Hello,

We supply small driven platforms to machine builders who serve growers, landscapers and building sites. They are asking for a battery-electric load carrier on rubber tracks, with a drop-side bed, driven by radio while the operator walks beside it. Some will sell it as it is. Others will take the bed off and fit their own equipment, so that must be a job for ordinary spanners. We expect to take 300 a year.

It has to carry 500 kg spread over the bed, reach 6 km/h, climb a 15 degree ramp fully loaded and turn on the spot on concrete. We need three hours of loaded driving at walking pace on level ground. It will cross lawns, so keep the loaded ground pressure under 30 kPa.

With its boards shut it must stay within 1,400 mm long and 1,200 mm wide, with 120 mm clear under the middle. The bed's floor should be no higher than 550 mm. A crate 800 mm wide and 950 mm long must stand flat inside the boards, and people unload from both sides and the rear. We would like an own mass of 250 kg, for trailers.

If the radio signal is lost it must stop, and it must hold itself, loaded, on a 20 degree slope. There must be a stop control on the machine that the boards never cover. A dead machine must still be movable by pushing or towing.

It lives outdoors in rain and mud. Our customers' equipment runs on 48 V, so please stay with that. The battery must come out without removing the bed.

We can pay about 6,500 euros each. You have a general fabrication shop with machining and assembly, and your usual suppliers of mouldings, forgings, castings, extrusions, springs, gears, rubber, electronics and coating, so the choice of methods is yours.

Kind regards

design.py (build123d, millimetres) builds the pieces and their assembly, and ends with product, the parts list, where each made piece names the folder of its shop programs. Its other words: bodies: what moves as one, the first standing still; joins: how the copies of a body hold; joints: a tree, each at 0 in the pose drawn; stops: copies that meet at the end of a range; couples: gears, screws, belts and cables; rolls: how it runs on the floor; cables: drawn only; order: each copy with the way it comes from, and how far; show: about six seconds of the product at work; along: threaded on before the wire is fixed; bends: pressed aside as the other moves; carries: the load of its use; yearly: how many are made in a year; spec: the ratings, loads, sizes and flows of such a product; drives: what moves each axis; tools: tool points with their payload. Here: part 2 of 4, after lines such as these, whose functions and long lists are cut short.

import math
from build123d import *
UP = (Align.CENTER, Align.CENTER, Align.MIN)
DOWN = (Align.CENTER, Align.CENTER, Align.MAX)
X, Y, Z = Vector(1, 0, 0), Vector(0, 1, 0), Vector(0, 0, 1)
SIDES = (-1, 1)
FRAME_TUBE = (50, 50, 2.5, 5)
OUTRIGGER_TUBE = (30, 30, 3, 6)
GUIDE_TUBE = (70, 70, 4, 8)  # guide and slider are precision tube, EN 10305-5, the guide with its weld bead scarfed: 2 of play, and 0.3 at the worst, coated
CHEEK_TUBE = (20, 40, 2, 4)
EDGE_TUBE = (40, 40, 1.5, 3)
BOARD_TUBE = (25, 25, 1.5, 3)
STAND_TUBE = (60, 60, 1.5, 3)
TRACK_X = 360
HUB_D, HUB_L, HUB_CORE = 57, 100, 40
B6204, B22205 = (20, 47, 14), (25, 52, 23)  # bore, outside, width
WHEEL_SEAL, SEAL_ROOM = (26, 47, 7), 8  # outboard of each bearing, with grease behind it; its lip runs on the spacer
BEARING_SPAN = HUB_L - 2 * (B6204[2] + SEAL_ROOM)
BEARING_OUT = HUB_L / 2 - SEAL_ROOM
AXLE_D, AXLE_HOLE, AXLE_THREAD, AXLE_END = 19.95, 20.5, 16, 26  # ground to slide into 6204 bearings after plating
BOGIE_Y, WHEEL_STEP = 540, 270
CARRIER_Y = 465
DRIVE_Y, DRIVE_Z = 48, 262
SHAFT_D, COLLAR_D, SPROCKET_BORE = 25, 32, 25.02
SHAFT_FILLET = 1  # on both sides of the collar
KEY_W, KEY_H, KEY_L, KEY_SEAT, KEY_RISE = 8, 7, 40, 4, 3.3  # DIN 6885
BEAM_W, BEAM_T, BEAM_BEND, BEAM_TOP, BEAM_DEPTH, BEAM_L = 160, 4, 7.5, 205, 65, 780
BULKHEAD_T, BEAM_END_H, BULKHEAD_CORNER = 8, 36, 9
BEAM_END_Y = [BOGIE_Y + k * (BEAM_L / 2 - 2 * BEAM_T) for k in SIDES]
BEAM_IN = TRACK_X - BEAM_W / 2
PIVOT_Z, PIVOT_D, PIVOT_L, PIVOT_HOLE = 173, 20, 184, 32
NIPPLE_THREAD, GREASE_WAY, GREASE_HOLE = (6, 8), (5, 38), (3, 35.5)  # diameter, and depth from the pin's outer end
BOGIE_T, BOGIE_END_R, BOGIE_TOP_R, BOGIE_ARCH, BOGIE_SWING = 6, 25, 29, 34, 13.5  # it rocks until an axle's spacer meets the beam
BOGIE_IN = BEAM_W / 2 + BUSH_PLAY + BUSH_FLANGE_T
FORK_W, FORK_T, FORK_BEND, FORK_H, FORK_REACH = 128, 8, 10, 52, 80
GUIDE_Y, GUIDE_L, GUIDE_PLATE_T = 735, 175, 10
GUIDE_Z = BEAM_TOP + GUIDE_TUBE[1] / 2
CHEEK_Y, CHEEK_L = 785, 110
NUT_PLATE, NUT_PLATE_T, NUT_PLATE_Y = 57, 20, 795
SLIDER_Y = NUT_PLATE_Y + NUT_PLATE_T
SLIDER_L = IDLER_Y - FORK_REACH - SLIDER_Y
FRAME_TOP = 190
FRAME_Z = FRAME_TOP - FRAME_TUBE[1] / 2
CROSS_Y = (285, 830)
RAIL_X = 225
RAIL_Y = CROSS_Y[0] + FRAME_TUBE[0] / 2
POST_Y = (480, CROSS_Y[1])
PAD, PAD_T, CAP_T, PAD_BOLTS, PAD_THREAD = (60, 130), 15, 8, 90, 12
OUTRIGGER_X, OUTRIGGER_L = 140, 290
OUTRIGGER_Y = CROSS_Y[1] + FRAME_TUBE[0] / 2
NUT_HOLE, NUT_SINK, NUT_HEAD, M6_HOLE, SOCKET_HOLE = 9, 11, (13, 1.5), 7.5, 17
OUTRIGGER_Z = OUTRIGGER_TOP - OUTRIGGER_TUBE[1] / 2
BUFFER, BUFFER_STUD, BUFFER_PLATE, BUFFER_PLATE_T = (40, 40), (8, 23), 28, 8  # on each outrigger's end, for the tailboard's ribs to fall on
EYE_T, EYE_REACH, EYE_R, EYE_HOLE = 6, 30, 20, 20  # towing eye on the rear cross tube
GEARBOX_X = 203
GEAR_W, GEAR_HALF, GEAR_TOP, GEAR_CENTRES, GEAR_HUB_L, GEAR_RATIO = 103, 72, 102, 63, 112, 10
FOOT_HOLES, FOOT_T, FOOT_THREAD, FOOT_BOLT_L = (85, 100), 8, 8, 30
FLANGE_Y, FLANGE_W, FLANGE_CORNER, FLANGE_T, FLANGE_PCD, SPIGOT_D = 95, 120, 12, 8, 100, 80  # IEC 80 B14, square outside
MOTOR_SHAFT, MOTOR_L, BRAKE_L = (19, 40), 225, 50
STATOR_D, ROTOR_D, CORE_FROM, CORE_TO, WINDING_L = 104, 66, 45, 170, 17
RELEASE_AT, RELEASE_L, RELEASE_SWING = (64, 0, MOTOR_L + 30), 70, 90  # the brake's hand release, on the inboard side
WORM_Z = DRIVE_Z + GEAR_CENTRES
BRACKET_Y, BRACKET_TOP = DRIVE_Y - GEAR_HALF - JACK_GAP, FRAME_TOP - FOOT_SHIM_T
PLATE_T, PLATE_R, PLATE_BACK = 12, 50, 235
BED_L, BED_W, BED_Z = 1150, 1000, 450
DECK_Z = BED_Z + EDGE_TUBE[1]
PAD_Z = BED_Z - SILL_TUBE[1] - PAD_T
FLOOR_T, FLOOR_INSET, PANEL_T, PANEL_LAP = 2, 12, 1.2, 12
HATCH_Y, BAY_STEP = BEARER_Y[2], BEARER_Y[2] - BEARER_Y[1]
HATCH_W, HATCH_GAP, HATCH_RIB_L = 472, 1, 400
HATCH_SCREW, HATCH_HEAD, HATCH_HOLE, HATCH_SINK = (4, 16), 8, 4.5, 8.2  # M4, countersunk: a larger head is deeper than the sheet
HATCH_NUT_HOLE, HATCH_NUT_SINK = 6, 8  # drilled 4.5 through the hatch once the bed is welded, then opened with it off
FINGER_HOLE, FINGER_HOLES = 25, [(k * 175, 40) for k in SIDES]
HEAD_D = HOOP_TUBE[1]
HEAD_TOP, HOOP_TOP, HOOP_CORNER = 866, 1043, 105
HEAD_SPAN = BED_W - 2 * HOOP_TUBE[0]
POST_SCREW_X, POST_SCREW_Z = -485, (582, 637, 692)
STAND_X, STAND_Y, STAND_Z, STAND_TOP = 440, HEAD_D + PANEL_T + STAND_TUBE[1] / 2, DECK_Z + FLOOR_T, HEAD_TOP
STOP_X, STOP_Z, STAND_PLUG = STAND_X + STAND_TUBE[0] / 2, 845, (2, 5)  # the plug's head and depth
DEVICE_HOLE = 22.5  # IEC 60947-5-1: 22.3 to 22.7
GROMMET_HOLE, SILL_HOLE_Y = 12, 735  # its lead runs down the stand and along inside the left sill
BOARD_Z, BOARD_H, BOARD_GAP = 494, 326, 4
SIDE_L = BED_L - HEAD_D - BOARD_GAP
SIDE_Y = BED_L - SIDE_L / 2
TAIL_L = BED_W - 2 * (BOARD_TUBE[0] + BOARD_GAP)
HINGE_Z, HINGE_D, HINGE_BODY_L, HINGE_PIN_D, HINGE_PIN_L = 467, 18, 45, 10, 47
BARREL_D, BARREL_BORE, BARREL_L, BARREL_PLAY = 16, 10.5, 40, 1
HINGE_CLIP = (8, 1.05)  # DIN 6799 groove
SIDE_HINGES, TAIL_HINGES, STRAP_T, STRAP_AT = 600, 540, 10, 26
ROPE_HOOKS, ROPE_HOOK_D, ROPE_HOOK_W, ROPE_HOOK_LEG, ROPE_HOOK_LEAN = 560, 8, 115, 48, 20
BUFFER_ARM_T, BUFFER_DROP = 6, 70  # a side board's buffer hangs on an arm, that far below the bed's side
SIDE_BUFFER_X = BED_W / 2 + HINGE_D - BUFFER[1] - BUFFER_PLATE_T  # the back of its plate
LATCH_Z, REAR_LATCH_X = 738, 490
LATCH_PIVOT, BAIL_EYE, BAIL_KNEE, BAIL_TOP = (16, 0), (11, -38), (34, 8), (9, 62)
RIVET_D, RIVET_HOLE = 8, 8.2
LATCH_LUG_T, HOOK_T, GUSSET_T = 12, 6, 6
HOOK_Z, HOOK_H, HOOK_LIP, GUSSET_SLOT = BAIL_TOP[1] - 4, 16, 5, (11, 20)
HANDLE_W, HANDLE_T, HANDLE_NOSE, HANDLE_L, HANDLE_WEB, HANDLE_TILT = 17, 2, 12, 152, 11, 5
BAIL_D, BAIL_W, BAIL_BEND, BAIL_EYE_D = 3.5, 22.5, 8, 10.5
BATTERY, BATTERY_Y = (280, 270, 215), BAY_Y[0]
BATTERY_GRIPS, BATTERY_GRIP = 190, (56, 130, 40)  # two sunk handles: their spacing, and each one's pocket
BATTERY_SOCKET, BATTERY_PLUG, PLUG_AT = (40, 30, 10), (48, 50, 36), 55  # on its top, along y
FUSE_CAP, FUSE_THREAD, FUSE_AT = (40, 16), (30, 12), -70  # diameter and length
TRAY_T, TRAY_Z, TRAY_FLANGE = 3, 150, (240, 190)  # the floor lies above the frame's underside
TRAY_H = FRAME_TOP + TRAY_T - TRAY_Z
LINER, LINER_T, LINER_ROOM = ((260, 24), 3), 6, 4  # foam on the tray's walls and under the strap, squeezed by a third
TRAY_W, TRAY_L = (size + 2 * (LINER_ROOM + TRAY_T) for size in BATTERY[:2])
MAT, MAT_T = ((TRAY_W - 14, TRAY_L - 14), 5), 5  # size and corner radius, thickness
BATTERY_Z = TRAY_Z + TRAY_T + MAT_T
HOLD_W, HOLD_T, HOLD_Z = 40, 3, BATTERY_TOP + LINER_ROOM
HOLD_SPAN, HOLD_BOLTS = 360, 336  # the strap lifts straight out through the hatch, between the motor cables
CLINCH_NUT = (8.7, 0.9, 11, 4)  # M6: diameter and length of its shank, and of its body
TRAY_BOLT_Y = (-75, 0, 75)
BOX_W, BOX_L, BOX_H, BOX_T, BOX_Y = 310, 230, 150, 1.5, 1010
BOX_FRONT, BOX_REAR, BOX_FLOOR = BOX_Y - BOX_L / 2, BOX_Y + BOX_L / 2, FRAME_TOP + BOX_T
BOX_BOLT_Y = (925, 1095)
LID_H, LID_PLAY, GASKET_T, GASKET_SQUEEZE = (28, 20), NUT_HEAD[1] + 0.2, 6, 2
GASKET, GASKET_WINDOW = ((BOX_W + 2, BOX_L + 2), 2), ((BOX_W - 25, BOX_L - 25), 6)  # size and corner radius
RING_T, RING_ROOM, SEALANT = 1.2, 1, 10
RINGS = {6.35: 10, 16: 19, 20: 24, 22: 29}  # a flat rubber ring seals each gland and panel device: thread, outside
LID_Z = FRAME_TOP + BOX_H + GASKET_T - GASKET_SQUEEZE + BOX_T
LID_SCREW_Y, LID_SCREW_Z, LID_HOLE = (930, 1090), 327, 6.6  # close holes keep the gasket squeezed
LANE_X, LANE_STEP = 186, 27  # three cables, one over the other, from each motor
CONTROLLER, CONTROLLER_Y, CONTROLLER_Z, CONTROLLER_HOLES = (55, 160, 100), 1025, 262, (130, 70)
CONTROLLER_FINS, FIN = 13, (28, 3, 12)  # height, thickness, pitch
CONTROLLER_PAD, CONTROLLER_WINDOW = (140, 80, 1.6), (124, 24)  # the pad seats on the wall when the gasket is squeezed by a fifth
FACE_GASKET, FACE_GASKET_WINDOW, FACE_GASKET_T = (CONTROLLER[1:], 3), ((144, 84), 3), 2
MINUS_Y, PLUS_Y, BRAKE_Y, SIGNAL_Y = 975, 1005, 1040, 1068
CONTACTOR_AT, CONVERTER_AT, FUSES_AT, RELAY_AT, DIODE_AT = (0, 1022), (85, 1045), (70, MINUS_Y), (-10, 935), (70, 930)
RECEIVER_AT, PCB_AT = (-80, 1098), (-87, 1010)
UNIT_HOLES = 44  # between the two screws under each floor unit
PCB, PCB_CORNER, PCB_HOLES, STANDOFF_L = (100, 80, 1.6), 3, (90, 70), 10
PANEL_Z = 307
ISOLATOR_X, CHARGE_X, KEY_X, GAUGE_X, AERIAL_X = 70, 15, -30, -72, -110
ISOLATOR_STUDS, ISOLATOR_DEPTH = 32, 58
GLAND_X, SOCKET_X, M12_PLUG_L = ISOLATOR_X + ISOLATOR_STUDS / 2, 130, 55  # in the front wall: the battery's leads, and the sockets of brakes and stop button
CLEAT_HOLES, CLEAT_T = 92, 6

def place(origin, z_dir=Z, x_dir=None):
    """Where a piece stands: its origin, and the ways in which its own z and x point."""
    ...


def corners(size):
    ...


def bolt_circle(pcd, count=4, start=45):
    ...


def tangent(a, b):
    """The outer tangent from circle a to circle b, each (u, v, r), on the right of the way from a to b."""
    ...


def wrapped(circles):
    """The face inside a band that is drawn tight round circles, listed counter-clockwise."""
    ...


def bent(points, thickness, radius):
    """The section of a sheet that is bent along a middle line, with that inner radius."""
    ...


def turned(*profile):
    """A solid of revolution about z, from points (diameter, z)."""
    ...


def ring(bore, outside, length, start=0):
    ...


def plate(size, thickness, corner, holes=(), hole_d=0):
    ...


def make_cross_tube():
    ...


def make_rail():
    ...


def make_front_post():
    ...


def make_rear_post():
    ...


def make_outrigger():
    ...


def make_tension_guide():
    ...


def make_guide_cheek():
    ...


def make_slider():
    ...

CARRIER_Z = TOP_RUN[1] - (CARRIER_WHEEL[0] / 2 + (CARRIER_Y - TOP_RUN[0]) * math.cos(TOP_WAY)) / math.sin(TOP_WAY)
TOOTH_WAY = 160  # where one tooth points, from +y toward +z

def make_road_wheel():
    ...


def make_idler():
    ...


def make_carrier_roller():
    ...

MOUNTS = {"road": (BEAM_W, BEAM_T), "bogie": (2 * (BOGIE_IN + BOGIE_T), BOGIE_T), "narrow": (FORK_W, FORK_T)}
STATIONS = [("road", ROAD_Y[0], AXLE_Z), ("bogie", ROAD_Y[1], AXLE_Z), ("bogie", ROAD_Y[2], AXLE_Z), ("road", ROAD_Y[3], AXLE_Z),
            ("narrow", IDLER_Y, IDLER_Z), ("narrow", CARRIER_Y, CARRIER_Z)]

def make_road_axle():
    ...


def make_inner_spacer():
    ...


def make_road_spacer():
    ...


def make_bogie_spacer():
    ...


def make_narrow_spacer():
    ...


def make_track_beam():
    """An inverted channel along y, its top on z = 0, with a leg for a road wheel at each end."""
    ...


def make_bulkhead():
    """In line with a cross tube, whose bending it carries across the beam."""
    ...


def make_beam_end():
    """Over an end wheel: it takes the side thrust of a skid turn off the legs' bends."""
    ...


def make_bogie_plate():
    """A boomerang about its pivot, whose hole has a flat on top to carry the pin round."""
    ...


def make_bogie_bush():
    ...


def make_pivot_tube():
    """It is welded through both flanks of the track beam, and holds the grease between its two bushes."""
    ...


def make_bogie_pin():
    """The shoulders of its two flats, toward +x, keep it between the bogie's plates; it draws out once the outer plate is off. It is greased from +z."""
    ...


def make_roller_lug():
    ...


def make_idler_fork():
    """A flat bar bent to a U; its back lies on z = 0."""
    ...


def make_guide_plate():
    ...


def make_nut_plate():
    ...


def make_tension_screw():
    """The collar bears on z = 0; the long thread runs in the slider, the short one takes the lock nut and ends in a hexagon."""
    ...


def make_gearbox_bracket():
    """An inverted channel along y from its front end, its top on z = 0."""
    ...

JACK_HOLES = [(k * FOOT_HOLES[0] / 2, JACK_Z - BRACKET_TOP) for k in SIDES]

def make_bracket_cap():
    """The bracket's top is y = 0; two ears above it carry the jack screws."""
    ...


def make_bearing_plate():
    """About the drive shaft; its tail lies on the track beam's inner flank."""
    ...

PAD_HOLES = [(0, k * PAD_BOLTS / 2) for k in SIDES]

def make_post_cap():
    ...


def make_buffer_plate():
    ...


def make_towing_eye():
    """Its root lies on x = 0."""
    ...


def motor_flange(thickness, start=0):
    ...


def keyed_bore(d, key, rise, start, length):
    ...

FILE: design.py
def make_worm():
    """Along z toward the motor; the thread is drawn at its pitch diameter."""
    with BuildPart() as worm:
        add(turned((0, -71), (28, -71), (29.96, -70), (29.96, -47), (36, -47), (36, -42), (22, -38), (22, -30), (28, -28), (28, 28), (22, 30), (22, 36), (40, 40), (40, 45),
                   (34.96, 45), (34.96, 90), (0, 90)))
        add(keyed_bore(MOTOR_SHAFT[0], 6, 2.8, 52, 40), mode=Mode.SUBTRACT)
    return worm.part


def make_worm_wheel_hub():
    end = GEAR_HUB_L / 2
    with BuildPart() as hub:
        add(turned((0, -end), (44.96, -end), (44.96, -22), (54, -22), (54, -12), (78, -12), (78, 12), (54, 12), (54, 22), (44.96, 22), (44.96, end), (0, end)))
        add(keyed_bore(SHAFT_D, KEY_W, KEY_RISE, -end, GEAR_HUB_L), mode=Mode.SUBTRACT)
    return hub.part


def make_worm_wheel_rim():
    """Bronze, with thirty teeth up to the pitch circle."""
    with BuildPart() as rim:
        with BuildSketch():
            Circle(48.5)
            Circle(39, mode=Mode.SUBTRACT)
            with PolarLocations(48.5, 30):
                Trapezoid(5.5, 7.5, 75, rotation=90, mode=Mode.SUBTRACT)
        extrude(amount=14, both=True)
    return rim.part


def make_lip_seal(shaft, bore, width):
    """A rotary shaft seal as it is before fitting: its rim is over size and its lip under. The air side is at +z."""
    return turned((bore + 0.3, 0.5), (bore + 0.3, width - 0.5), (bore - 1, width), (shaft + 3, width), (shaft + 2, 0.6 * width), (shaft - 0.8, 0.25 * width), (shaft + 2, 0),
                  (shaft + 5, 0), (shaft + 5, 0.7 * width), (bore - 5, 0.7 * width), (bore - 5, 0), (bore - 1, 0))


def make_motor_case():
    """Its flange face lies on z = 0."""
    shell = STATOR_D + 8
    with BuildPart() as case:
        add(motor_flange(14))
        add(turned((0, -3), (SPIGOT_D, -3), (SPIGOT_D, 14), (shell, 14), (shell, MOTOR_L - 14), (116, MOTOR_L - 14), (116, MOTOR_L), (0, MOTOR_L)))
        add(turned((0, -3), (26, -3), (26, 0), (47, 0), (47, 14), (STATOR_D, 14), (STATOR_D, MOTOR_L - 14), (47, MOTOR_L - 14), (47, MOTOR_L), (0, MOTOR_L)), mode=Mode.SUBTRACT)
        with BuildSketch(Plane.XY.offset(20)):
            with PolarLocations(shell / 2 + 2, 20):
                Rectangle(6, 3)
        extrude(amount=MOTOR_L - 40)
        with Locations(*bolt_circle(FLANGE_PCD)):
            Cylinder(3, 13, align=UP, mode=Mode.SUBTRACT)
    return case.part


def make_motor_stator():
    with BuildPart() as stator:
        add(ring(ROTOR_D + 1, STATOR_D, CORE_TO - CORE_FROM, CORE_FROM))
        add(ring(ROTOR_D + 6, STATOR_D - 8, CORE_TO - CORE_FROM + 2 * WINDING_L, CORE_FROM - WINDING_L))
    return stator.part


def make_motor_rotor():
    d, stub = MOTOR_SHAFT
    with BuildPart() as rotor:
        add(turned((0, -stub), (d - 1, -stub), (d, 0.5 - stub), (d, -1), (19.96, -1), (19.96, 14), (26, 14), (26, CORE_FROM), (ROTOR_D, CORE_FROM), (ROTOR_D, CORE_TO), (26, CORE_TO),
                   (26, MOTOR_L - 14), (19.96, MOTOR_L - 14), (19.96, MOTOR_L + 24), (0, MOTOR_L + 24)))
        with BuildSketch(Plane.YZ.offset(d / 2 - 3.5)):  # the key that comes with it
            with Locations((0, -stub / 2 - 2)):
                SlotOverall(30, 5.98, rotation=90)
        extrude(amount=6)
    return rotor.part


def make_hall_board():
    with BuildPart() as board:
        add(ring(ROTOR_D + 4, STATOR_D - 8, 1.6, CORE_TO + WINDING_L))
        with Locations((0, 0, CORE_TO + WINDING_L + 1.6)):
            with PolarLocations(ROTOR_D / 2 + 5, 3, angular_range=90):
                Box(3, 4, 3, align=UP)
    return board.part


def make_brake_magnet():
    with BuildPart() as magnet:
        add(ring(34, 104, 36, MOTOR_L + 8))
        with Locations(*[(u, v, MOTOR_L) for u, v in bolt_circle(94, 3)]):
            Cylinder(4, 8, align=UP)
    return magnet.part


def make_brake_disc():
    return turned((19.96, MOTOR_L + 0.2), (84, MOTOR_L + 0.2), (84, MOTOR_L + 7.8), (32, MOTOR_L + 7.8), (32, MOTOR_L + 20), (19.96, MOTOR_L + 20))


LANES = [(0, 13), (LANE_STEP, 6), (-LANE_STEP, 6)]  # height and cable diameter of phases, Hall sensors and brake
OUTLET_L = 14


def make_brake_cover():
    """With the three cable outlets and the hand release's boss, on its +x side."""
    end = MOTOR_L + BRAKE_L
    with BuildPart() as cover:
        add(turned((112, MOTOR_L), (116, MOTOR_L), (116, end - 5), (106, end), (0, end), (0, end - 2), (105, end - 2), (112, end - 6)))
        for height, d in LANES:
            with Locations((GEARBOX_X - LANE_X, height, end)):
                Cylinder(d / 2 + 4.5, OUTLET_L, align=UP)
        with Locations(place(RELEASE_AT, X)):
            Cylinder(9, 7.5, align=DOWN)
            Cylinder(4, 6, align=DOWN, mode=Mode.SUBTRACT)
    return cover.part


def make_brake_release():
    """A quarter turn of its cam lifts the brake and holds it off, so that a dead machine can be pushed or towed; the worm drives back. The cam first opens a contact in the stop chain."""
    with BuildPart() as lever:
        with BuildSketch():
            add(wrapped([(0, 0, 9), (RELEASE_L, 0, 6)]))
        extrude(amount=8)
        Cylinder(3.95, 5, align=DOWN)
    return lever.part


# ---------------------------------------------------------------- bed, boards and latches

FLOOR = (BED_W - 2 * FLOOR_INSET, BED_L - FLOOR_INSET - HEAD_D - PANEL_T - 1)
FLOOR_Y = BED_L - FLOOR_INSET - FLOOR[1] / 2
HATCH = (HATCH_W, 2 * (BAY_STEP - HATCH_GAP))
HATCH_HOLES = corners((2 * RAIL_X, BAY_STEP))
HEAD_PANEL = (HEAD_SPAN + 2 * PANEL_LAP, HEAD_TOP - DECK_Z - PANEL_LAP)


def make_floor():
    with BuildPart() as floor:
        with BuildSketch():
            RectangleRounded(*FLOOR, 4)
            with Locations((0, HATCH_Y - FLOOR_Y)):
                RectangleRounded(*(size + 2 * HATCH_GAP for size in HATCH), 8 + HATCH_GAP, mode=Mode.SUBTRACT)
            with Locations((STAND_X, STAND_Y - FLOOR_Y)):
                Circle(GROMMET_HOLE / 2, mode=Mode.SUBTRACT)
        extrude(amount=FLOOR_T)
    return floor.part


def make_hatch():
    with BuildPart() as hatch:
        add(plate(HATCH, FLOOR_T, 8, HATCH_HOLES, HATCH_HOLE))
        with Locations(*[(u, v, FLOOR_T) for u, v in HATCH_HOLES]):
            Cone(HATCH_HOLE / 2, HATCH_SINK / 2, (HATCH_SINK - HATCH_HOLE) / 2, align=DOWN, mode=Mode.SUBTRACT)
        with Locations(*FINGER_HOLES):
            Cylinder(FINGER_HOLE / 2, FLOOR_T, align=UP, mode=Mode.SUBTRACT)
    return hatch.part


def make_head_panel():
    return plate(HEAD_PANEL, PANEL_T, 4)


def make_side_panel():
    return plate((SIDE_L - PANEL_LAP, BOARD_H - PANEL_LAP), PANEL_T, 4)


def make_tail_panel():
    return plate((TAIL_L - PANEL_LAP, BOARD_H - PANEL_LAP), PANEL_T, 4)


HINGE_GROOVE = BARREL_L + 2 * BARREL_PLAY
HINGE_PROFILE = [(HINGE_D - 6, -HINGE_BODY_L), (HINGE_D, 3 - HINGE_BODY_L), (HINGE_D, 0), (HINGE_PIN_D, 0), (HINGE_PIN_D, HINGE_PIN_L - 1), (HINGE_PIN_D - 2, HINGE_PIN_L)]


def make_hinge_pin():
    with BuildPart() as pin:
        add(turned((0, -HINGE_BODY_L), *HINGE_PROFILE, (0, HINGE_PIN_L)))
        add(ring(HINGE_CLIP[0], HINGE_D, HINGE_CLIP[1], HINGE_GROOVE), mode=Mode.SUBTRACT)
    return pin.part


def make_hinge_barrel():
    return turned((BARREL_BORE + 1, 0), (BARREL_D, 0), (BARREL_D, BARREL_L), (BARREL_BORE, BARREL_L), (BARREL_BORE, 0.5))


def make_hinge_strap():
    """A wedge about the hinge's axis, x outward. It passes the bed's edge, so that a falling board can't lever on the pin."""
    face, foot = HINGE_D / 2, BOARD_Z - HINGE_Z
    top = foot + BOARD_TUBE[1] - 2
    with BuildPart() as strap:
        with BuildSketch():
            Polygon((2 - face, 3), (face - 2, 3), (4 - face, top), (-face, top), (-face, foot), (1 - face, foot - 3), align=None)
            Circle(BARREL_D / 2, mode=Mode.SUBTRACT)
        extrude(amount=STRAP_T)
    return strap.part


def make_buffer_arm():
    """From the lower outer edge of the bed's side, x outward. It holds that tube from inside and below, and has a notch for the buffer's stud."""
    back, wall, low = SIDE_BUFFER_X - BED_W / 2, -EDGE_TUBE[0], -BUFFER_DROP - BUFFER_PLATE / 2
    with BuildPart() as arm:
        with BuildSketch():
            Polygon((wall - 20, 34), (wall - 20, low), (back, low), (back, low + 32), (-4, 0), (wall, 0), (wall, 34), align=None)
            with Locations((back, -BUFFER_DROP)):
                Rectangle(32, 10, mode=Mode.SUBTRACT)
        extrude(amount=BUFFER_ARM_T)
    return arm.part


def rope_hook_path():
    half, lean = ROPE_HOOK_W / 2, math.radians(ROPE_HOOK_LEAN)
    tip = (half - ROPE_HOOK_LEG * math.sin(lean), -ROPE_HOOK_LEG * math.cos(lean))
    return FilletPolyline((-tip[0], tip[1]), (-half, 0), (half, 0), tip, radius=1.5 * ROPE_HOOK_D, mode=Mode.PRIVATE).wire()


def bent_rod(path, d):
    with BuildPart() as rod:
        with BuildSketch(Plane(path @ 0, z_dir=path % 0)):
            Circle(d / 2)
        sweep(path=path)
    return rod.part


def make_rope_hook():
    return bent_rod(rope_hook_path(), ROPE_HOOK_D)


def make_latch_lug():
    with BuildPart() as lug:
        with BuildSketch():
            add(wrapped([(*LATCH_PIVOT, 8), (1, 11, 1), (1, -21, 1)]))
            with Locations(LATCH_PIVOT):
                Circle(RIVET_HOLE / 2, mode=Mode.SUBTRACT)
        extrude(amount=LATCH_LUG_T)
    return lug.part


def make_latch_hook():
    """The bail's bar lies on its floor, behind its lip."""
    lip, floor, low, high = BAIL_TOP[0] + BAIL_D / 2 + 0.15, BAIL_TOP[1] - BAIL_D / 2, HOOK_Z - HOOK_H / 2, HOOK_Z + HOOK_H / 2
    with BuildPart() as hook:
        with BuildSketch() as outline:
            Polygon((0, low), (lip + HOOK_LIP, low), (lip + HOOK_LIP, high), (lip, high), (lip, floor), (0, floor), align=None)
            fillet(outline.vertices().group_by(Axis.X)[-1], 3)  # they lead the gusset's slot on
        extrude(amount=HOOK_T)
    return hook.part


def make_latch_gusset():
    """From over the post, x = 0, back onto the board's corner."""
    up = BAIL_TOP[1]
    with BuildPart() as gusset:
        with BuildSketch() as outline:
            Polygon((-12, up - 22), (22, up - 22), (40, up - 28), (85, up - 3), (85, up + 16), (-12, up + 16), align=None)
            fillet(outline.vertices(), 3)
            with Locations((0, HOOK_Z)):
                RectangleRounded(*GUSSET_SLOT, 2, mode=Mode.SUBTRACT)
        extrude(amount=GUSSET_T)
    return gusset.part


def leaning(out, up):
    """A point of the latch as the closed handle sees it."""
    return tuple(Vector(out - LATCH_PIVOT[0], up).rotate(Axis.Z, HANDLE_TILT))[:2]


HANDLE_HOLES = [(0, 0), leaning(*BAIL_EYE)]


def make_latch_handle():
    """A tapering channel that hangs from its pivot, the origin; its web leans in toward the tail, which rests on the post."""
    side, tilt = (HANDLE_W - HANDLE_T) / 2, math.radians(HANDLE_TILT)
    web = HANDLE_WEB - HANDLE_T / 2
    tail = (-LATCH_PIVOT[0] + HANDLE_L * math.sin(tilt)) / math.cos(tilt)
    with BuildPart() as handle:
        with BuildSketch(Plane.XZ.offset(-HANDLE_NOSE)):
            add(bent([(-20, -side), (web, -side), (web, side), (-20, side)], HANDLE_T, HANDLE_T))
        extrude(amount=HANDLE_NOSE + HANDLE_L)
        with BuildSketch():
            Polygon((HANDLE_WEB, HANDLE_NOSE), (-3, HANDLE_NOSE), (-9, 5), leaning(2, BAIL_EYE[1] + 8), leaning(2, BAIL_EYE[1] - 12), (tail, -HANDLE_L), (HANDLE_WEB, -HANDLE_L), align=None)
            with Locations(*HANDLE_HOLES):
                Circle(RIVET_HOLE / 2, mode=Mode.SUBTRACT)
        extrude(amount=HANDLE_W, both=True, mode=Mode.INTERSECT)
    return handle.part


def bail_path():
    """Two bowed legs that spring, each with an eye that pulls on the rivet, and the bar that lies in the hook."""
    eye = (BAIL_EYE[0], BAIL_EYE[1] + (BAIL_EYE_D - RIVET_HOLE) / 2, (BAIL_EYE_D + BAIL_D) / 2)
    (leave, _), way = tangent(eye, (*BAIL_KNEE, 0))
    legs = [[(*point, k * BAIL_W / 2) for point in (leave, BAIL_KNEE, BAIL_TOP)] for k in SIDES]
    with BuildLine(mode=Mode.PRIVATE) as path:
        FilletPolyline(*legs[0], *reversed(legs[1]), radius=BAIL_BEND)
        for k in SIDES:
            ThreePointArc(*[(eye[0] + eye[2] * math.cos(way - a), eye[1] + eye[2] * math.sin(way - a), k * BAIL_W / 2) for a in (0, 0.75 * math.pi, 1.5 * math.pi)])
    return path.wire()


def make_latch_bail():
    return bent_rod(bail_path(), BAIL_D)


# ---------------------------------------------------------------- battery tray and control box


def pan(size, heights, t, feet=None):
    """Sheet folded up on four sides from a floor on z = 0, with relieved corners. heights: of the walls at x and at y; feet: reach and length of flanges on the walls at x."""
    x, y, relief = (size[0] - t) / 2, (size[1] - t) / 2, 3 * t
    wall = [(x, t / 2), (x, heights[0] - t / 2), (feet[0], heights[0] - t / 2)] if feet else [(x, t / 2), (x, heights[0])]
    with BuildPart(mode=Mode.PRIVATE) as sheet:
        with BuildSketch(Plane.XZ):
            add(bent([(-u, v) for u, v in reversed(wall)] + wall, t, t))
        extrude(amount=size[1] / 2 - relief, both=True)
        with BuildSketch(Plane.YZ):
            add(bent([(-y, heights[1]), (-y, t / 2), (y, t / 2), (y, heights[1])], t, t))
        extrude(amount=size[0] / 2 - relief, both=True)
        with Locations((0, -y, relief), (0, y, relief)):  # the end walls close the corners
            Box(size[0] - 2 * t - 0.6, t, heights[1] - relief, align=UP)
        with Locations((-x, 0, relief), (x, 0, relief)):
            Box(t, size[1] - 2 * t - 0.6, heights[0] - relief * (2 if feet else 1), align=UP)
        if feet:
            with Locations((0, 0, heights[0] - relief)):
                with GridLocations(2 * x + feet[0] - 2 * t, feet[1] + size[1], 2, 2):
                    Box(feet[0], size[1], 2 * relief, align=UP, mode=Mode.SUBTRACT)
    return sheet.part


def make_battery_tray():
    with BuildPart() as tray:
        add(pan((TRAY_W, TRAY_L), (TRAY_H, TRAY_H), TRAY_T, TRAY_FLANGE))
        with Locations(*[(k * RAIL_X, y, FRAME_TOP - TRAY_Z) for k in SIDES for y in TRAY_BOLT_Y]):
            Cylinder(M6_HOLE / 2, TRAY_T, align=UP, mode=Mode.SUBTRACT)
        with Locations(*[(k * HOLD_BOLTS / 2, 0, FRAME_TOP - TRAY_Z) for k in SIDES]):
            Cylinder(CLINCH_NUT[0] / 2, TRAY_T, align=UP, mode=Mode.SUBTRACT)
    return tray.part


def make_battery_mat():
    return plate(MAT[0], MAT_T, MAT[1])


def make_battery_liner():
    return plate(LINER[0], LINER_T, LINER[1])


def make_battery_strap():
    """A hat over the battery; its feet lie on z = 0."""
    top, leg = HOLD_Z - FRAME_TOP - TRAY_T + HOLD_T / 2, (TRAY_W + HOLD_T) / 2 + 2
    half = [(leg, top), (leg, HOLD_T / 2), (HOLD_SPAN / 2, HOLD_T / 2)]
    with BuildPart() as strap:
        with BuildSketch(Plane.XZ):
            add(bent([(-u, v) for u, v in reversed(half)] + half, HOLD_T, HOLD_T))
        extrude(amount=HOLD_W / 2, both=True)
        with GridLocations(HOLD_BOLTS, 0, 2, 1):
            Cylinder(M6_HOLE / 2, 4 * HOLD_T, mode=Mode.SUBTRACT)
    return strap.part


# In the front wall, each with an M16 thread: two glands, the two brakes' sockets and the stop button's
FRONT_HOLES = [*[(s * GLAND_X, PANEL_Z) for s in SIDES], *[(s * SOCKET_X, CONTROLLER_Z - s * LANE_STEP) for s in SIDES], (SOCKET_X, CONTROLLER_Z + LANE_STEP)]
PANEL_HOLES = [(ISOLATOR_X, DEVICE_HOLE), (CHARGE_X, 20.2), (KEY_X, DEVICE_HOLE), (GAUGE_X, DEVICE_HOLE), (AERIAL_X, 6.5)]  # with an M20 socket and an SMA bulkhead
UNIT_SCREWS = [(x + k * UNIT_HOLES / 2, y) for x, y in (CONTACTOR_AT, CONVERTER_AT, FUSES_AT, RELAY_AT, DIODE_AT) for k in SIDES]
PCB_SCREWS = [(PCB_AT[0] + u, PCB_AT[1] + v) for u, v in corners(PCB_HOLES)]
BOX_BOLTS = [(k * OUTRIGGER_X, y) for k in SIDES for y in BOX_BOLT_Y]
CONTROLLER_SCREWS = [(CONTROLLER_Y + u, CONTROLLER_Z + v) for u, v in corners(CONTROLLER_HOLES)]


def make_control_box():
    """A pan whose corners are closed with sealant; the panel at +y carries key, gauge, isolator, charging socket and aerial."""
    with BuildPart() as box:
        add(pan((BOX_W, BOX_L), (BOX_H, BOX_H), BOX_T))
        holes = [((x, BOX_FRONT, z), Y, 16.2) for x, z in FRONT_HOLES] + [((x, BOX_REAR, PANEL_Z), Y, d) for x, d in PANEL_HOLES]
        holes += [((x, y, FRAME_TOP), Z, d) for spots, d in ((UNIT_SCREWS, 4.5), (PCB_SCREWS, 4.2), (BOX_BOLTS, NUT_HOLE)) for x, y in spots]
        holes += [((k * BOX_W / 2, y, z), X, 5.5) for k in SIDES for y, z in CONTROLLER_SCREWS]
        holes += [((k * BOX_W / 2, y, LID_SCREW_Z), X, NUT_HOLE) for k in SIDES for y in LID_SCREW_Y]
        for at, way, d in holes:
            with Locations(place(Vector(at) - Vector(0, BOX_Y, FRAME_TOP), way)):
                Cylinder(d / 2, 3 * BOX_T, mode=Mode.SUBTRACT)
        with BuildSketch(Plane.YZ):
            with Locations((CONTROLLER_Y - BOX_Y, CONTROLLER_Z - FRAME_TOP)):
                RectangleRounded(*CONTROLLER_WINDOW, 3)
        extrude(amount=BOX_W, both=True, mode=Mode.SUBTRACT)
    return box.part


LID = (BOX_W + 2 * (BOX_T + LID_PLAY), BOX_L + 2 * (BOX_T + LID_PLAY))


def make_box_lid():
    """Drawn upside down."""
    with BuildPart() as lid:
        add(pan(LID, LID_H, BOX_T))
        with Locations(*[place((0, y - BOX_Y, LID_Z - LID_SCREW_Z), X) for y in LID_SCREW_Y]):
            Cylinder(LID_HOLE / 2, 2 * BOX_W, mode=Mode.SUBTRACT)
    return lid.part


def gasket(outline, window, thickness):
    with BuildPart() as frame:
        with BuildSketch():
            RectangleRounded(*outline[0], outline[1])
            RectangleRounded(*window[0], window[1], mode=Mode.SUBTRACT)
        extrude(amount=thickness)
    return frame.part


def make_lid_gasket():
    return gasket(GASKET, GASKET_WINDOW, GASKET_T)


def make_controller_gasket():
    return gasket(FACE_GASKET, FACE_GASKET_WINDOW, FACE_GASKET_T)


def make_corner_seal():
    """A fillet of seam sealant in the box's inside corner, the origin, from floor to rim."""
    with BuildPart() as bead:
        Box(SEALANT, SEALANT, BOX_H - BOX_T, align=Align.MIN)
        fillet(bead.edges().group_by(Axis.Z)[0].filter_by(lambda e: min(e.center().X, e.center().Y) < 0.01), BOX_T)
        with BuildSketch():
            Polygon((0, 0), (SEALANT, 0), (0, SEALANT), align=None)
        extrude(amount=BOX_H, mode=Mode.INTERSECT)
    return bead.part


def make_interface_board():
    return plate(PCB[:2], PCB[2], PCB_CORNER, corners(PCB_HOLES), 3.2)


# ---------------------------------------------------------------- bought electrics


def make_battery():
    top, (_, bar, _) = BATTERY[2], BATTERY_GRIP
    with BuildPart() as battery:
        Box(*BATTERY, align=UP)
        fillet(battery.edges().filter_by(Axis.Z), 6)
        with Locations(*[(k * BATTERY_GRIPS / 2, 0, top) for k in SIDES]):
            Box(*BATTERY_GRIP, align=DOWN, mode=Mode.SUBTRACT)
            Box(16, bar, 12, align=DOWN)
        with Locations((0, PLUG_AT, top)):
            Box(*BATTERY_SOCKET, align=UP)
        with Locations((0, FUSE_AT, top)):
            Cylinder(FUSE_THREAD[0] / 2, FUSE_THREAD[1] + 2, align=DOWN, mode=Mode.SUBTRACT)
    return battery.part


def make_battery_plug():
    """Its keyed hood grips the socket; both leads leave toward +y."""
    with BuildPart() as hood:
        add(plate(BATTERY_PLUG[:2], BATTERY_PLUG[2], 5))
        Box(BATTERY_SOCKET[0] - 0.04, BATTERY_SOCKET[1] - 0.04, BATTERY_SOCKET[2], align=UP, mode=Mode.SUBTRACT)
    return hood.part


def make_main_fuse():
    """In a sealed cap that screws into the battery's top."""
    with BuildPart() as cap:
        add(ring(0, *FUSE_CAP))
        add(shank(*FUSE_THREAD))
    return cap.part


PLUG_L = 18


def make_motor_controller():
    """Its pad seats on x = 0, with the terminals at -x and the fins at +x; the keyed plugs of phases and Hall sensors face -y."""
    (t, length, height), (*pad, rise), (fin_h, fin_t, fin_pitch) = CONTROLLER, CONTROLLER_PAD, FIN
    outward, inward = (Align.MIN, Align.CENTER, Align.CENTER), (Align.MAX, Align.CENTER, Align.CENTER)
    with BuildPart() as unit:
        Box(rise, *pad, align=outward)
        with Locations((rise, 0, 0)):
            Box(t, length, height, align=outward)
        with Locations((rise + t, 0, 0)):
            with GridLocations(0, fin_pitch, 1, CONTROLLER_FINS):
                Box(fin_h, fin_t, height, align=outward)
        for z, d in LANES[:2]:
            with Locations((LANE_X - BOX_W / 2, -length / 2, z)):
                Box(2 * d + 6, PLUG_L, d + 8, align=(Align.CENTER, Align.MAX, Align.CENTER))
        with Locations(*[place((0, y - CONTROLLER_Y, 0), -X) for y in (MINUS_Y, PLUS_Y)]):
            Cylinder(9, 5, align=UP)
            Cylinder(5, 14, align=UP)
        with Locations(*[(0, y - CONTROLLER_Y, 0) for y in (BRAKE_Y, SIGNAL_Y)]):
            Box(10, 14, 8, align=inward)
        with Locations(*[place((0, u, v), X) for u, v in corners(CONTROLLER_HOLES)]):
            Cylinder(2.5, 12, align=UP, mode=Mode.SUBTRACT)
    return unit.part


def floor_unit(size, studs, stud):
    """A potted unit that two M4 screws hold from below, with terminals (diameter, height) on top."""
    with BuildPart() as unit:
        Box(*size, align=UP)
        fillet(unit.edges().filter_by(Axis.Z), 4)
        with Locations(*[(u, v, size[2]) for u, v in studs]):
            Cylinder(stud[0] / 2, stud[1], align=UP)
        with GridLocations(UNIT_HOLES, 0, 2, 1):
            Cylinder(2, 10, align=UP, mode=Mode.SUBTRACT)
    return unit.part


CONTACTOR, CONVERTER, FUSES, RELAY, DIODE = (60, 60, 62), (74, 74, 32), (60, 36, 24), (60, 36, 30), (60, 24, 18)
CONTACTOR_STUDS = [(0, PLUS_Y - CONTACTOR_AT[1]), (0, CONTACTOR_AT[1] - PLUS_Y)]
CONVERTER_STUDS = [(-25, 25), (25, -25), (-25, -25)]  # 48 V plus, 48 V minus, 12 V out
FUSE_STUDS = RELAY_STUDS = corners((40, 20))
DIODE_STUDS = [(-20, 0), (20, 0)]


def make_contactor():
    return floor_unit(CONTACTOR, CONTACTOR_STUDS, (10, 18))


def make_converter():
    return floor_unit(CONVERTER, CONVERTER_STUDS, (8, 4))


def make_fuse_block():
    return floor_unit(FUSES, FUSE_STUDS, (6, 4))


def make_brake_relay():
    return floor_unit(RELAY, RELAY_STUDS, (6, 4))


def make_charge_diode():
    return floor_unit(DIODE, DIODE_STUDS, (6, 4))


RECEIVER = (60, 32, 20)


def make_receiver():
    return plate(RECEIVER[:2], RECEIVER[2], 2)


def make_cable_cleat():
    """Its back lies on z = 0."""
    stand = RAIL_X - FRAME_TUBE[0] / 2 - LANE_X
    with BuildPart() as cleat:
        Box(20, CLEAT_HOLES + 18, CLEAT_T, align=UP)
        Box(20, 2 * LANE_STEP + 16, stand + 10, align=UP)
        for height, d in LANES:
            with Locations(place((0, height, stand), X)):
                Cylinder(d / 2, 20, mode=Mode.SUBTRACT)
        with GridLocations(0, CLEAT_HOLES, 1, 2):
            Cylinder(M6_HOLE / 2, CLEAT_T, align=UP, mode=Mode.SUBTRACT)
    return cleat.part


# Panel devices: the panel's outer face is z = 0 and the controls stand at +z.


def barrel(collar, height, thread=22, pocket=0):
    with BuildPart() as body:
        add(turned((0, -13), (thread, -13), (thread, RING_ROOM), (collar, RING_ROOM), (collar, height - 1), (collar - 2, height), (0, height)))
        if pocket:
            with Locations((0, 0, height)):
                Cylinder(pocket / 2, 6, align=DOWN, mode=Mode.SUBTRACT)
    return body.part


def make_stop_body():
    return barrel(29.5, 11, pocket=18.2)


def make_stop_head():
    with BuildPart() as head:
        add(ring(0, 40, 19, 20))
        fillet(head.edges().group_by(Axis.Z)[-1], 9)
        add(ring(0, 18, 10, 10))
    return head.part


def make_contact_block():
    with BuildPart() as contacts:
        with Locations((0, 0, -13)):
            Box(30, 30, 6, align=DOWN)
            Box(20, 38, 34, align=DOWN)
        Cylinder(11, 13, align=DOWN, mode=Mode.SUBTRACT)
    return contacts.part


def make_key_switch():
    with BuildPart() as switch:
        add(barrel(30, 9))
        with BuildSketch(Plane.YZ):
            with Locations((0, 15)):
                Rectangle(8, 14)
            with Locations((0, 30)):
                RectangleRounded(24, 20, 7)
        extrude(amount=1, both=True)
    return switch.part


def make_charge_gauge():
    return barrel(29.5, 9, pocket=22)


def make_isolator():
    """Fitted from behind: its neck passes through the panel."""
    with BuildPart() as switch:
        with Locations((0, 0, -BOX_T - RING_ROOM)):
            Box(56, 44, 39, align=DOWN)
        fillet(switch.edges().filter_by(Axis.Z), 8)
        add(turned((0, -10), (22, -10), (22, 14), (10, 14), (10, 2), (0, 2)))
        with Locations((0, 0, -40)):
            with GridLocations(ISOLATOR_STUDS, 0, 2, 1):
                Cylinder(5, ISOLATOR_DEPTH - 40, align=DOWN)
    return switch.part


def make_isolator_knob():
    with BuildPart() as knob:
        add(ring(0, 30, 6, 14))
        add(ring(0, 10.04, 11, 3))
        with Locations((0, 0, 20)):
            Box(10, 46, 14, align=UP)
    return knob.part


def make_charge_socket():
    return barrel(24, 6, thread=20, pocket=16)


def make_charge_cap():
    """Its spigot seals the socket's mouth."""
    return turned((0, 1), (15, 1), (16.04, 1.5), (16.04, 6), (26, 6), (26, 14), (24, 15), (0, 15))


def make_aerial():
    return turned((0, -9), (6.35, -9), (6.35, RING_ROOM), (10, RING_ROOM), (10, 14), (8, 16), (7, 46), (0, 48))


def make_gland():
    """M16, tightened on a lead of 8."""
    flats, height, cable = 19, 23, 8
    with BuildPart() as gland:
        add(turned((0, -7), (16, -7), (16, RING_ROOM), (flats - 1, RING_ROOM), (flats - 1, 0.75 * height), (cable + 4, height), (0, height)))
        add(hexagon(flats, 4.5, RING_ROOM))
        add(hexagon(flats, 0.35 * height, 7))
        Cylinder(cable / 2, 3 * height, mode=Mode.SUBTRACT)
    return gland.part


def make_m12_socket():
    """IEC 61076-2-101: the plug screws in down to z = -4."""
    return turned((0, -13), (16, -13), (16, RING_ROOM), (20, RING_ROOM), (20, 5), (12, 5), (12, -4), (0, -4))


def make_m12_plug():
    return turned((0, -3.5), (12, -3.5), (12, 5), (20, 5), (20, 19), (19, 19), (19, M12_PLUG_L - 12), (12, M12_PLUG_L), (0, M12_PLUG_L))


def make_sealing_ring(thread):
    """As it is before it is squeezed onto the wall, z = 0."""
    return ring(thread, RINGS[thread], RING_T, RING_ROOM - RING_T)


def make_grommet():
    """The sheet lies from z = 0 down."""
    return turned((6, 2), (16, 2), (16, 0), (GROMMET_HOLE, 0), (GROMMET_HOLE, -FLOOR_T), (16, -FLOOR_T), (16, -FLOOR_T - 2), (6, -FLOOR_T - 2))


def make_stand_plug():
    """The tube's end is z = 0."""
    (w, _, wall, corner), (head, depth) = STAND_TUBE, STAND_PLUG
    with BuildPart() as cap:
        add(plate((w, w), head, corner))
        with BuildSketch():
            RectangleRounded(w - 2 * wall + 0.04, w - 2 * wall + 0.04, corner - wall)
            RectangleRounded(w - 4 * wall, w - 4 * wall, 1, mode=Mode.SUBTRACT)
        extrude(amount=-depth)
    return cap.part


# ---------------------------------------------------------------- standard parts


def hexagon(flats, height, start=0):
    with BuildPart(mode=Mode.PRIVATE) as prism:
        with BuildSketch(Plane.XY.offset(start)):
            RegularPolygon(flats / 2, 6, major_radius=False)
        extrude(amount=height)
        edge, top = min(0.07 * flats, height / 4), start + height
        add(turned((0, start), (flats - 0.1, start), (1.17 * flats, start + edge), (1.17 * flats, top - edge), (flats - 0.1, top), (0, top)), mode=Mode.INTERSECT)
    return prism.part


def make_nut(d, flats, height, collar=0):
    """collar: the height of a nylon insert's crown."""
    with BuildPart() as nut:
        add(hexagon(flats, height))
        if collar:
            add(turned((0, height), (0.94 * flats, height), (0.8 * flats, height + collar), (0, height + collar)))
        Cylinder(d / 2, 4 * height, mode=Mode.SUBTRACT)
    return nut.part


def make_dome_nut():
    with BuildPart() as nut:
        add(hexagon(24, 12.8))
        Cylinder(11.4, 20.6, align=UP)
        with Locations((0, 0, 20.6)):
            Sphere(11.4, arc_size1=0, align=UP)
        Cylinder(AXLE_THREAD / 2, 19.2, align=UP, mode=Mode.SUBTRACT)
    return nut.part


def shank(d, length):
    return turned((0, 0), (d, 0), (d, 0.6 - length), (d - 1.2, -length), (0, -length))


def make_hex_bolt(d, length, flats, height, flange=0):
    with BuildPart() as bolt:
        add(hexagon(flats, height))
        add(shank(d, length))
        if flange:
            add(turned((0, 0), (flange, 0), (flange, 1.1), (flats - 1, 2.2), (0, 2.2)))
    return bolt.part

def make_socket_screw(d, length, head, height, key, button=False):
    with BuildPart() as screw:
        add(turned((0, 0), (head, 0), (head, 0.15 * height), (0.85 * head, 0.55 * height), (0.55 * head, height), (0, height)) if button else ring(0, head, height))
        add(shank(d, length))
        with BuildSketch(Plane.XY.offset(height)):
            RegularPolygon(key / 2, 6, major_radius=False)
        extrude(amount=-0.55 * height, mode=Mode.SUBTRACT)
    return screw.part


def make_rivet(grip):
    with BuildPart() as rivet:
        add(turned((0, -grip - 4.8), (8, -grip - 3.6), (14, -grip), (RIVET_D, -grip), (RIVET_D, 0), (14, 0), (8, 3.6), (0, 4.8)))
    return rivet.part


def make_rivet_nut():
    return turned((9, 1.5), (16, 1.5), (16, 0), (10.9, 0), (10.9, -16.5), (8, -16.5), (8, -8.5), (9, -8.5))


def make_flush_nut():
    return turned((7.2, 0), (NUT_SINK, 0), (8.9, -1.05), (8.9, -14), (6, -14), (6, -6), (7.2, -6))


def make_hatch_nut():
    return turned((4.8, 0), (HATCH_NUT_SINK, 0), (5.9, -1.05), (5.9, -11), (4, -11), (4, -5), (4.8, -5))


def make_hatch_screw():
    """Countersunk; the top of its head is z = 0."""
    d, length = HATCH_SCREW
    with BuildPart() as screw:
        add(turned((0, 0), (HATCH_HEAD, 0), (d, (d - HATCH_HEAD) / 2), (d, 0.6 - length), (d - 1.2, -length), (0, -length)))
        with BuildSketch():
            RegularPolygon(1.25, 6, major_radius=False)
        extrude(amount=-1.5, mode=Mode.SUBTRACT)
    return screw.part


def make_closed_nut():
    head, rise = NUT_HEAD
    return turned((7.2, rise), (head, rise), (head, 0), (8.9, 0), (8.9, -18), (0, -18), (0, -16), (6, -15), (6, -5), (7.2, -5))


def make_blind_standoff():
    return turned((0, 0), (4.2, 0), (4.2, STANDOFF_L), (3, STANDOFF_L), (3, 3), (0, 3))


def make_key():
    with BuildPart() as key:
        with BuildSketch():
            SlotOverall(KEY_L, KEY_W)
        extrude(amount=KEY_H)
    return key.part


def make_circlip(bore, outside, thickness, gap):
    with BuildPart() as clip:
        add(ring(bore, outside, thickness))
        Box(gap, outside, 4 * thickness, align=(Align.CENTER, Align.MAX, Align.CENTER), mode=Mode.SUBTRACT)
    return clip.part


def make_clinch_nut():
    shank_d, shank_l, body, height = CLINCH_NUT
    return turned((6, -shank_l), (shank_d, -shank_l), (shank_d, 0), (body, 0), (body, height), (6, height))


def make_grease_nipple():
    with BuildPart() as nipple:
        add(shank(NIPPLE_THREAD[0], 5.5))
        add(hexagon(7, 3))
        add(turned((0, 3), (6, 3), (4.9, 4.4), (4.9, 5.8), (6.5, 6.8), (6.5, 7.9), (3.2, 10.5), (0, 10.5)))
    return nipple.part


def make_buffer():
    with BuildPart() as buffer:
        Cylinder(BUFFER[0] / 2, BUFFER[1], align=UP)
        fillet(buffer.edges().group_by(Axis.Z)[-1], 8)
        add(shank(*BUFFER_STUD))
    return buffer.part


def make_bearing_rings(size, corner=0):
    """corner: the chamfer of the inner ring's bore, where it must clear a fillet."""
    bore, outside, width = size
    mouth = [(bore + 2 * corner, width), (bore, width - corner), (bore, corner), (bore + 2 * corner, 0)] if corner else [(bore, width), (bore, 0)]
    return turned((bore + 8.6, 0), (bore + 8.6, width), *mouth), ring(bore + 9.2, outside, width)


# ---------------------------------------------------------------- places


def across(side, x, y, z, x_dir=Y):
    """On that side of the machine, with the piece's z pointing outward."""
    return place((side * x, y, z), side * X, x_dir)


def on_face(origin, out):
    """On an upright face: x points out of it, y up."""
    return place(origin, out.cross(Z), out)


def flat_on(origin, x_dir, normal, thickness):
    """An upright plate that lies on a face, whichever of its sides is outward."""
    way = x_dir.cross(Z)
    return place(Vector(origin) + normal * (thickness if way.dot(normal) < 0 else 0), way, x_dir)


FLIP = Rot(180, 0, 0)
WHEELS = [(kind, across(s, TRACK_X, y, z)) for s in SIDES for kind, y, z in STATIONS]
TOOTH = Y.rotate(Axis.X, TOOTH_WAY)
SHAFTS = [across(s, 0, DRIVE_Y, DRIVE_Z, TOOTH) for s in SIDES]
HOUSINGS = [across(s, BEAM_IN, DRIVE_Y, DRIVE_Z) for s in SIDES]
GEARBOXES = [Pos(s * GEARBOX_X, DRIVE_Y, DRIVE_Z) for s in SIDES]
OUTPUTS = [at * Pos(0, 0, GEARBOX_X) for at in SHAFTS]
WORMS = [place((s * GEARBOX_X, DRIVE_Y, WORM_Z), Y, -s * X) for s in SIDES]
MOTORS = [at * Pos(0, 0, FLANGE_Y) for at in WORMS]
RELEASES = [at * place(RELEASE_AT, X, -Z) for at in MOTORS]
BRACKET_CAPS = [place((s * GEARBOX_X, BRACKET_Y, BRACKET_TOP), -Y) for s in SIDES]
JACKS = [at * Pos(*hole) for at in BRACKET_CAPS for hole in JACK_HOLES]
FEET = [at * Pos(u, v, -GEAR_HALF) for at in GEARBOXES for u, v in corners(FOOT_HOLES)]
POSTS = [(s * RAIL_X, y) for y in POST_Y for s in SIDES]
PAD_BOLT_PLACES = [place((x, y + v, PAD_Z - CAP_T), -Z) for x, y in POSTS for _, v in PAD_HOLES]
TENSIONERS = [place((s * TRACK_X, GUIDE_Y, GUIDE_Z), Y) for s in SIDES]
PIVOTS = [across(s, TRACK_X, BOGIE_Y, PIVOT_Z, Z) for s in SIDES]
OUTRIGGER_ENDS = [place((s * OUTRIGGER_X, OUTRIGGER_Y + OUTRIGGER_L, OUTRIGGER_Z), Y) for s in SIDES]
SIDE_BUFFERS = [across(s, SIDE_BUFFER_X, SIDE_Y, BED_Z - BUFFER_DROP) for s in SIDES]
BOGIE_CHEEKS = [(Vector(s * TRACK_X + k * BOGIE_IN, BOGIE_Y, PIVOT_Z), k * X) for s in SIDES for k in (-s, s)]
POST_SCREWS = [place((POST_SCREW_X, 0, z), -Y) for z in POST_SCREW_Z]  # they close three mounting points
HATCH_SCREWS = [Pos(u, HATCH_Y + v, DECK_Z) for u, v in HATCH_HOLES]
TRAY_BOLTS = [(s * RAIL_X, BATTERY_Y + y) for y in TRAY_BOLT_Y for s in SIDES]
LINERS = [*[place(Vector(0, BATTERY_Y, BATTERY_Z + LINER[0][1] / 2) + way * (size / 2 - TRAY_T), -way) for axis, size in ((X, TRAY_W), (Y, TRAY_L)) for way in (-axis, axis)],
          place((0, BATTERY_Y, HOLD_Z), -Z)]
HOLD_BOLT_PLACES = [Pos(s * HOLD_BOLTS / 2, BATTERY_Y, FRAME_TOP) for s in SIDES]
CLEATS = [across(-s, -(RAIL_X - FRAME_TUBE[0] / 2), POST_Y[0], WORM_Z) for s in SIDES]
CLEAT_BOLTS = [at * Pos(0, k * CLEAT_HOLES / 2) for at in CLEATS for k in SIDES]
BOX_FEET = [place((x, y, FRAME_TOP), -Z) for x, y in BOX_BOLTS]
BOX_CORNERS = [Pos(u, BOX_Y + v, BOX_FLOOR) * Rot(0, 0, turn) for (u, v), turn in zip(corners((BOX_W - 2 * BOX_T, BOX_L - 2 * BOX_T)), (0, 270, 90, 180))]
LID_SCREWS = [across(s, BOX_W / 2, y, LID_SCREW_Z) for s in SIDES for y in LID_SCREW_Y]
FRONT_PLACES = [place((x, BOX_FRONT, z), -Y) for x, z in FRONT_HOLES]
CONTROLLERS = [place((s * BOX_W / 2, CONTROLLER_Y, CONTROLLER_Z), s * Z, s * X) for s in SIDES]
STOP = place((STOP_X, STAND_Y, STOP_Z), X, Z)

# Boards: the middle of the outer face's lower edge, the outward way, length, the way its hinge pins point, and their spacing
BOARDS = [*[(Vector(s * BED_W / 2, SIDE_Y, BOARD_Z), s * X, SIDE_L, Y, SIDE_HINGES) for s in SIDES], (Vector(0, BED_L, BOARD_Z), Y, TAIL_L, X, TAIL_HINGES)]
HINGES = [(Vector(at.X, at.Y, HINGE_Z) + out * HINGE_D / 2 + way * (k * span / 2 - BARREL_L / 2), way, out) for at, out, _, way, span in BOARDS for k in SIDES]
# Latches: the foot of the handle's pivot, the outward way, and the way toward the board that it holds
LATCHES = [*[(Vector(s * BED_W / 2, HEAD_D / 2, LATCH_Z), s * X, Y) for s in SIDES],
           *[(Vector(s * REAR_LATCH_X, BED_L, LATCH_Z), Y, -s * X) for s in SIDES]]
LATCH_FACES = [on_face(at, out) for at, out, _ in LATCHES]


def board_tubes(board):
    """Places of a board's two rails, two stiles and ribs: one on a side board, and one for each buffer on the tailboard."""
    at, out, length, way, _ = board
    t = BOARD_TUBE[0]
    low, half = at - out * t / 2 + Z * t / 2, way * (length - t) / 2
    ribs = [place(low + way * u + Z * t / 2, Z, way) for u in ((-OUTRIGGER_X, OUTRIGGER_X) if out == Y else (0,))]
    return [place(low - half, way, Z), place(low - half + Z * (BOARD_H - t), way, -Z)], [place(low + half * k, Z, way * -k) for k in SIDES], ribs


def board_panel(board):
    at, out, _, way, _ = board
    return place(at - out * BOARD_TUBE[1] + Z * BOARD_H / 2, -out, way)


def in_beams(stations, thickness):
    return [place((s * TRACK_X, y + thickness / 2, BEAM_TOP - BEAM_T), -Y) for s in SIDES for y in stations]


def wheels_of(*stations):
    return [at for k, (_, at) in enumerate(WHEELS) if k % len(STATIONS) in stations]


def both_ends(kinds, distance):
    """A place at each end of those wheels' axles, the inner one first."""
    return [at * turn * Pos(0, 0, distance(kind)) for kind, at in WHEELS if kind in kinds for turn in (FLIP, Pos())]


def cheek(kind):
    return MOUNTS[kind][0] / 2


def panel(x):
    return place((x, BOX_REAR, PANEL_Z), Y)


def on_floor(at):
    return Pos(*at, BOX_FLOOR)


if __name__ == "__main__":

    def many(piece, places):
        return [at * piece for at in places]

    wheel_inner, wheel_outer = make_bearing_rings(B6204)
    shaft_inner, shaft_outer = make_bearing_rings(B22205, SHAFT_FILLET + 0.2)
    road_wheel, diagonal = make_road_wheel(), math.sqrt(0.5)
    edge_x, edge_y, edge_z = (BED_W - EDGE_TUBE[0]) / 2, EDGE_TUBE[0] / 2, BED_Z + EDGE_TUBE[1] / 2
    tray_top = FRAME_TOP + TRAY_T
    short_bolts = [(BOX_FEET, NUT_HEAD[1] + OUTRIGGER_TUBE[2]), (LID_SCREWS, LID_PLAY + BOX_T), (HOLD_BOLT_PLACES, TRAY_T + HOLD_T)]

    assembly = Compound(children=[
        *many(make_track_beam(), [Pos(s * TRACK_X, BOGIE_Y, BEAM_TOP) for s in SIDES]),  # Track beam
        *many(make_bulkhead(), in_beams(CROSS_Y, BULKHEAD_T)),  # Bulkhead
        *many(make_beam_end(), in_beams(BEAM_END_Y, BEAM_T)),  # Beam end
        *many(make_cross_tube(), [place((-BEAM_IN, y, FRAME_Z), X) for y in CROSS_Y]),  # Cross tube
        *many(make_rail(), [place((s * RAIL_X, RAIL_Y, FRAME_Z), Y, Z) for s in SIDES]),  # Rail
        *many(make_outrigger(), [place((s * OUTRIGGER_X, OUTRIGGER_Y, OUTRIGGER_Z), Y, Z) for s in SIDES]),  # Outrigger
        *many(make_buffer_plate(), OUTRIGGER_ENDS),  # Buffer plate
        *many(make_buffer(), [at * Pos(0, 0, BUFFER_PLATE_T) for at in OUTRIGGER_ENDS + SIDE_BUFFERS]),  # Buffer
        on_face((0, OUTRIGGER_Y, FRAME_Z), Y) * Pos(0, 0, -EYE_T / 2) * make_towing_eye(),  # Towing eye-1
        *many(make_front_post(), [place((s * RAIL_X, POST_Y[0], FRAME_TOP), Z, -s * X) for s in SIDES]),  # Front post
        *many(make_rear_post(), [Pos(s * RAIL_X, POST_Y[1], FRAME_TOP) for s in SIDES]),  # Rear post
        *many(make_post_cap(), [Pos(x, y, PAD_Z - CAP_T) for x, y in POSTS]),  # Post cap
        *many(make_gearbox_bracket(), [Pos(s * GEARBOX_X, BRACKET_Y, BRACKET_TOP) for s in SIDES]),  # Gearbox bracket
        *many(make_bracket_cap(), BRACKET_CAPS),  # Bracket cap
        *many(make_bearing_plate(), [flat_on((s * BEAM_IN, DRIVE_Y, DRIVE_Z), Y, -s * X, PLATE_T) for s in SIDES]),  # Bearing plate
        *many(make_pivot_tube(), PIVOTS),  # Pivot tube
        *many(make_roller_lug(), [flat_on((s * TRACK_X + k * (FORK_W / 2 - FORK_T), CARRIER_Y, CARRIER_Z), Y, k * X, FORK_T) for s in SIDES for k in SIDES]),  # Roller lug
        *many(make_tension_guide(), TENSIONERS),  # Tension guide
        *many(make_guide_plate(), [at * FLIP for at in TENSIONERS]),  # Guide plate
        *many(make_guide_cheek(), [place((s * TRACK_X + k * (GUIDE_TUBE[0] + CHEEK_TUBE[0]) / 2, CHEEK_Y, BEAM_TOP + CHEEK_TUBE[1] / 2), Y) for s in SIDES for k in SIDES]),  # Guide cheek

        *many(make_slider(), [place((s * TRACK_X, SLIDER_Y, GUIDE_Z), Y) for s in SIDES]),  # Slider
        *many(make_nut_plate(), [place((s * TRACK_X, NUT_PLATE_Y, GUIDE_Z), Y) for s in SIDES]),  # Nut plate
        *many(make_idler_fork(), [place((s * TRACK_X, SLIDER_Y + SLIDER_L, GUIDE_Z), Y, -X) for s in SIDES]),  # Idler fork
        *many(make_tension_screw(), TENSIONERS),  # Tension screw
        *many(make_nut(16, 24, 14.8), [at * FLIP * Pos(0, 0, GUIDE_PLATE_T) for at in TENSIONERS]),  # Tension nut
        *many(make_bogie_plate(), [flat_on(at, Y, out, BOGIE_T) for at, out in BOGIE_CHEEKS]),  # Bogie plate
        *many(make_bogie_bush(), [at * turn * Pos(0, 0, -BEAM_W / 2) for at in PIVOTS for turn in (Pos(), FLIP)]),  # Bogie bush
        *many(make_bogie_pin(), PIVOTS),  # Bogie pin
        *many(make_grease_nipple(), [at * Pos(0, 0, PIVOT_L / 2) for at in PIVOTS]),  # Grease nipple

        *many(road_wheel, wheels_of(0, 3)),  # Road wheel
        *many(road_wheel, wheels_of(1, 2)),  # Bogie wheel
        *many(make_idler(), wheels_of(4)),  # Idler
        *many(make_carrier_roller(), wheels_of(5)),  # Carrier roller
        *many(wheel_outer, both_ends(MOUNTS, lambda kind: BEARING_SPAN / 2)),  # Wheel bearing outer
        *many(wheel_inner, both_ends(MOUNTS, lambda kind: BEARING_SPAN / 2)),  # Wheel bearing inner
        *many(make_lip_seal(*WHEEL_SEAL), both_ends(MOUNTS, lambda kind: HUB_L / 2 - WHEEL_SEAL[2])),  # Wheel seal
        *many(make_inner_spacer(), [at for _, at in WHEELS]),  # Inner spacer
        *many(make_road_spacer(), both_ends(["road"], lambda kind: BEARING_OUT)),  # Road spacer
        *many(make_bogie_spacer(), both_ends(["bogie"], lambda kind: BEARING_OUT)),  # Bogie spacer
        *many(make_narrow_spacer(), both_ends(["narrow"], lambda kind: BEARING_OUT)),  # Narrow spacer
        *many(make_road_axle(), wheels_of(0, 3)),  # Road axle
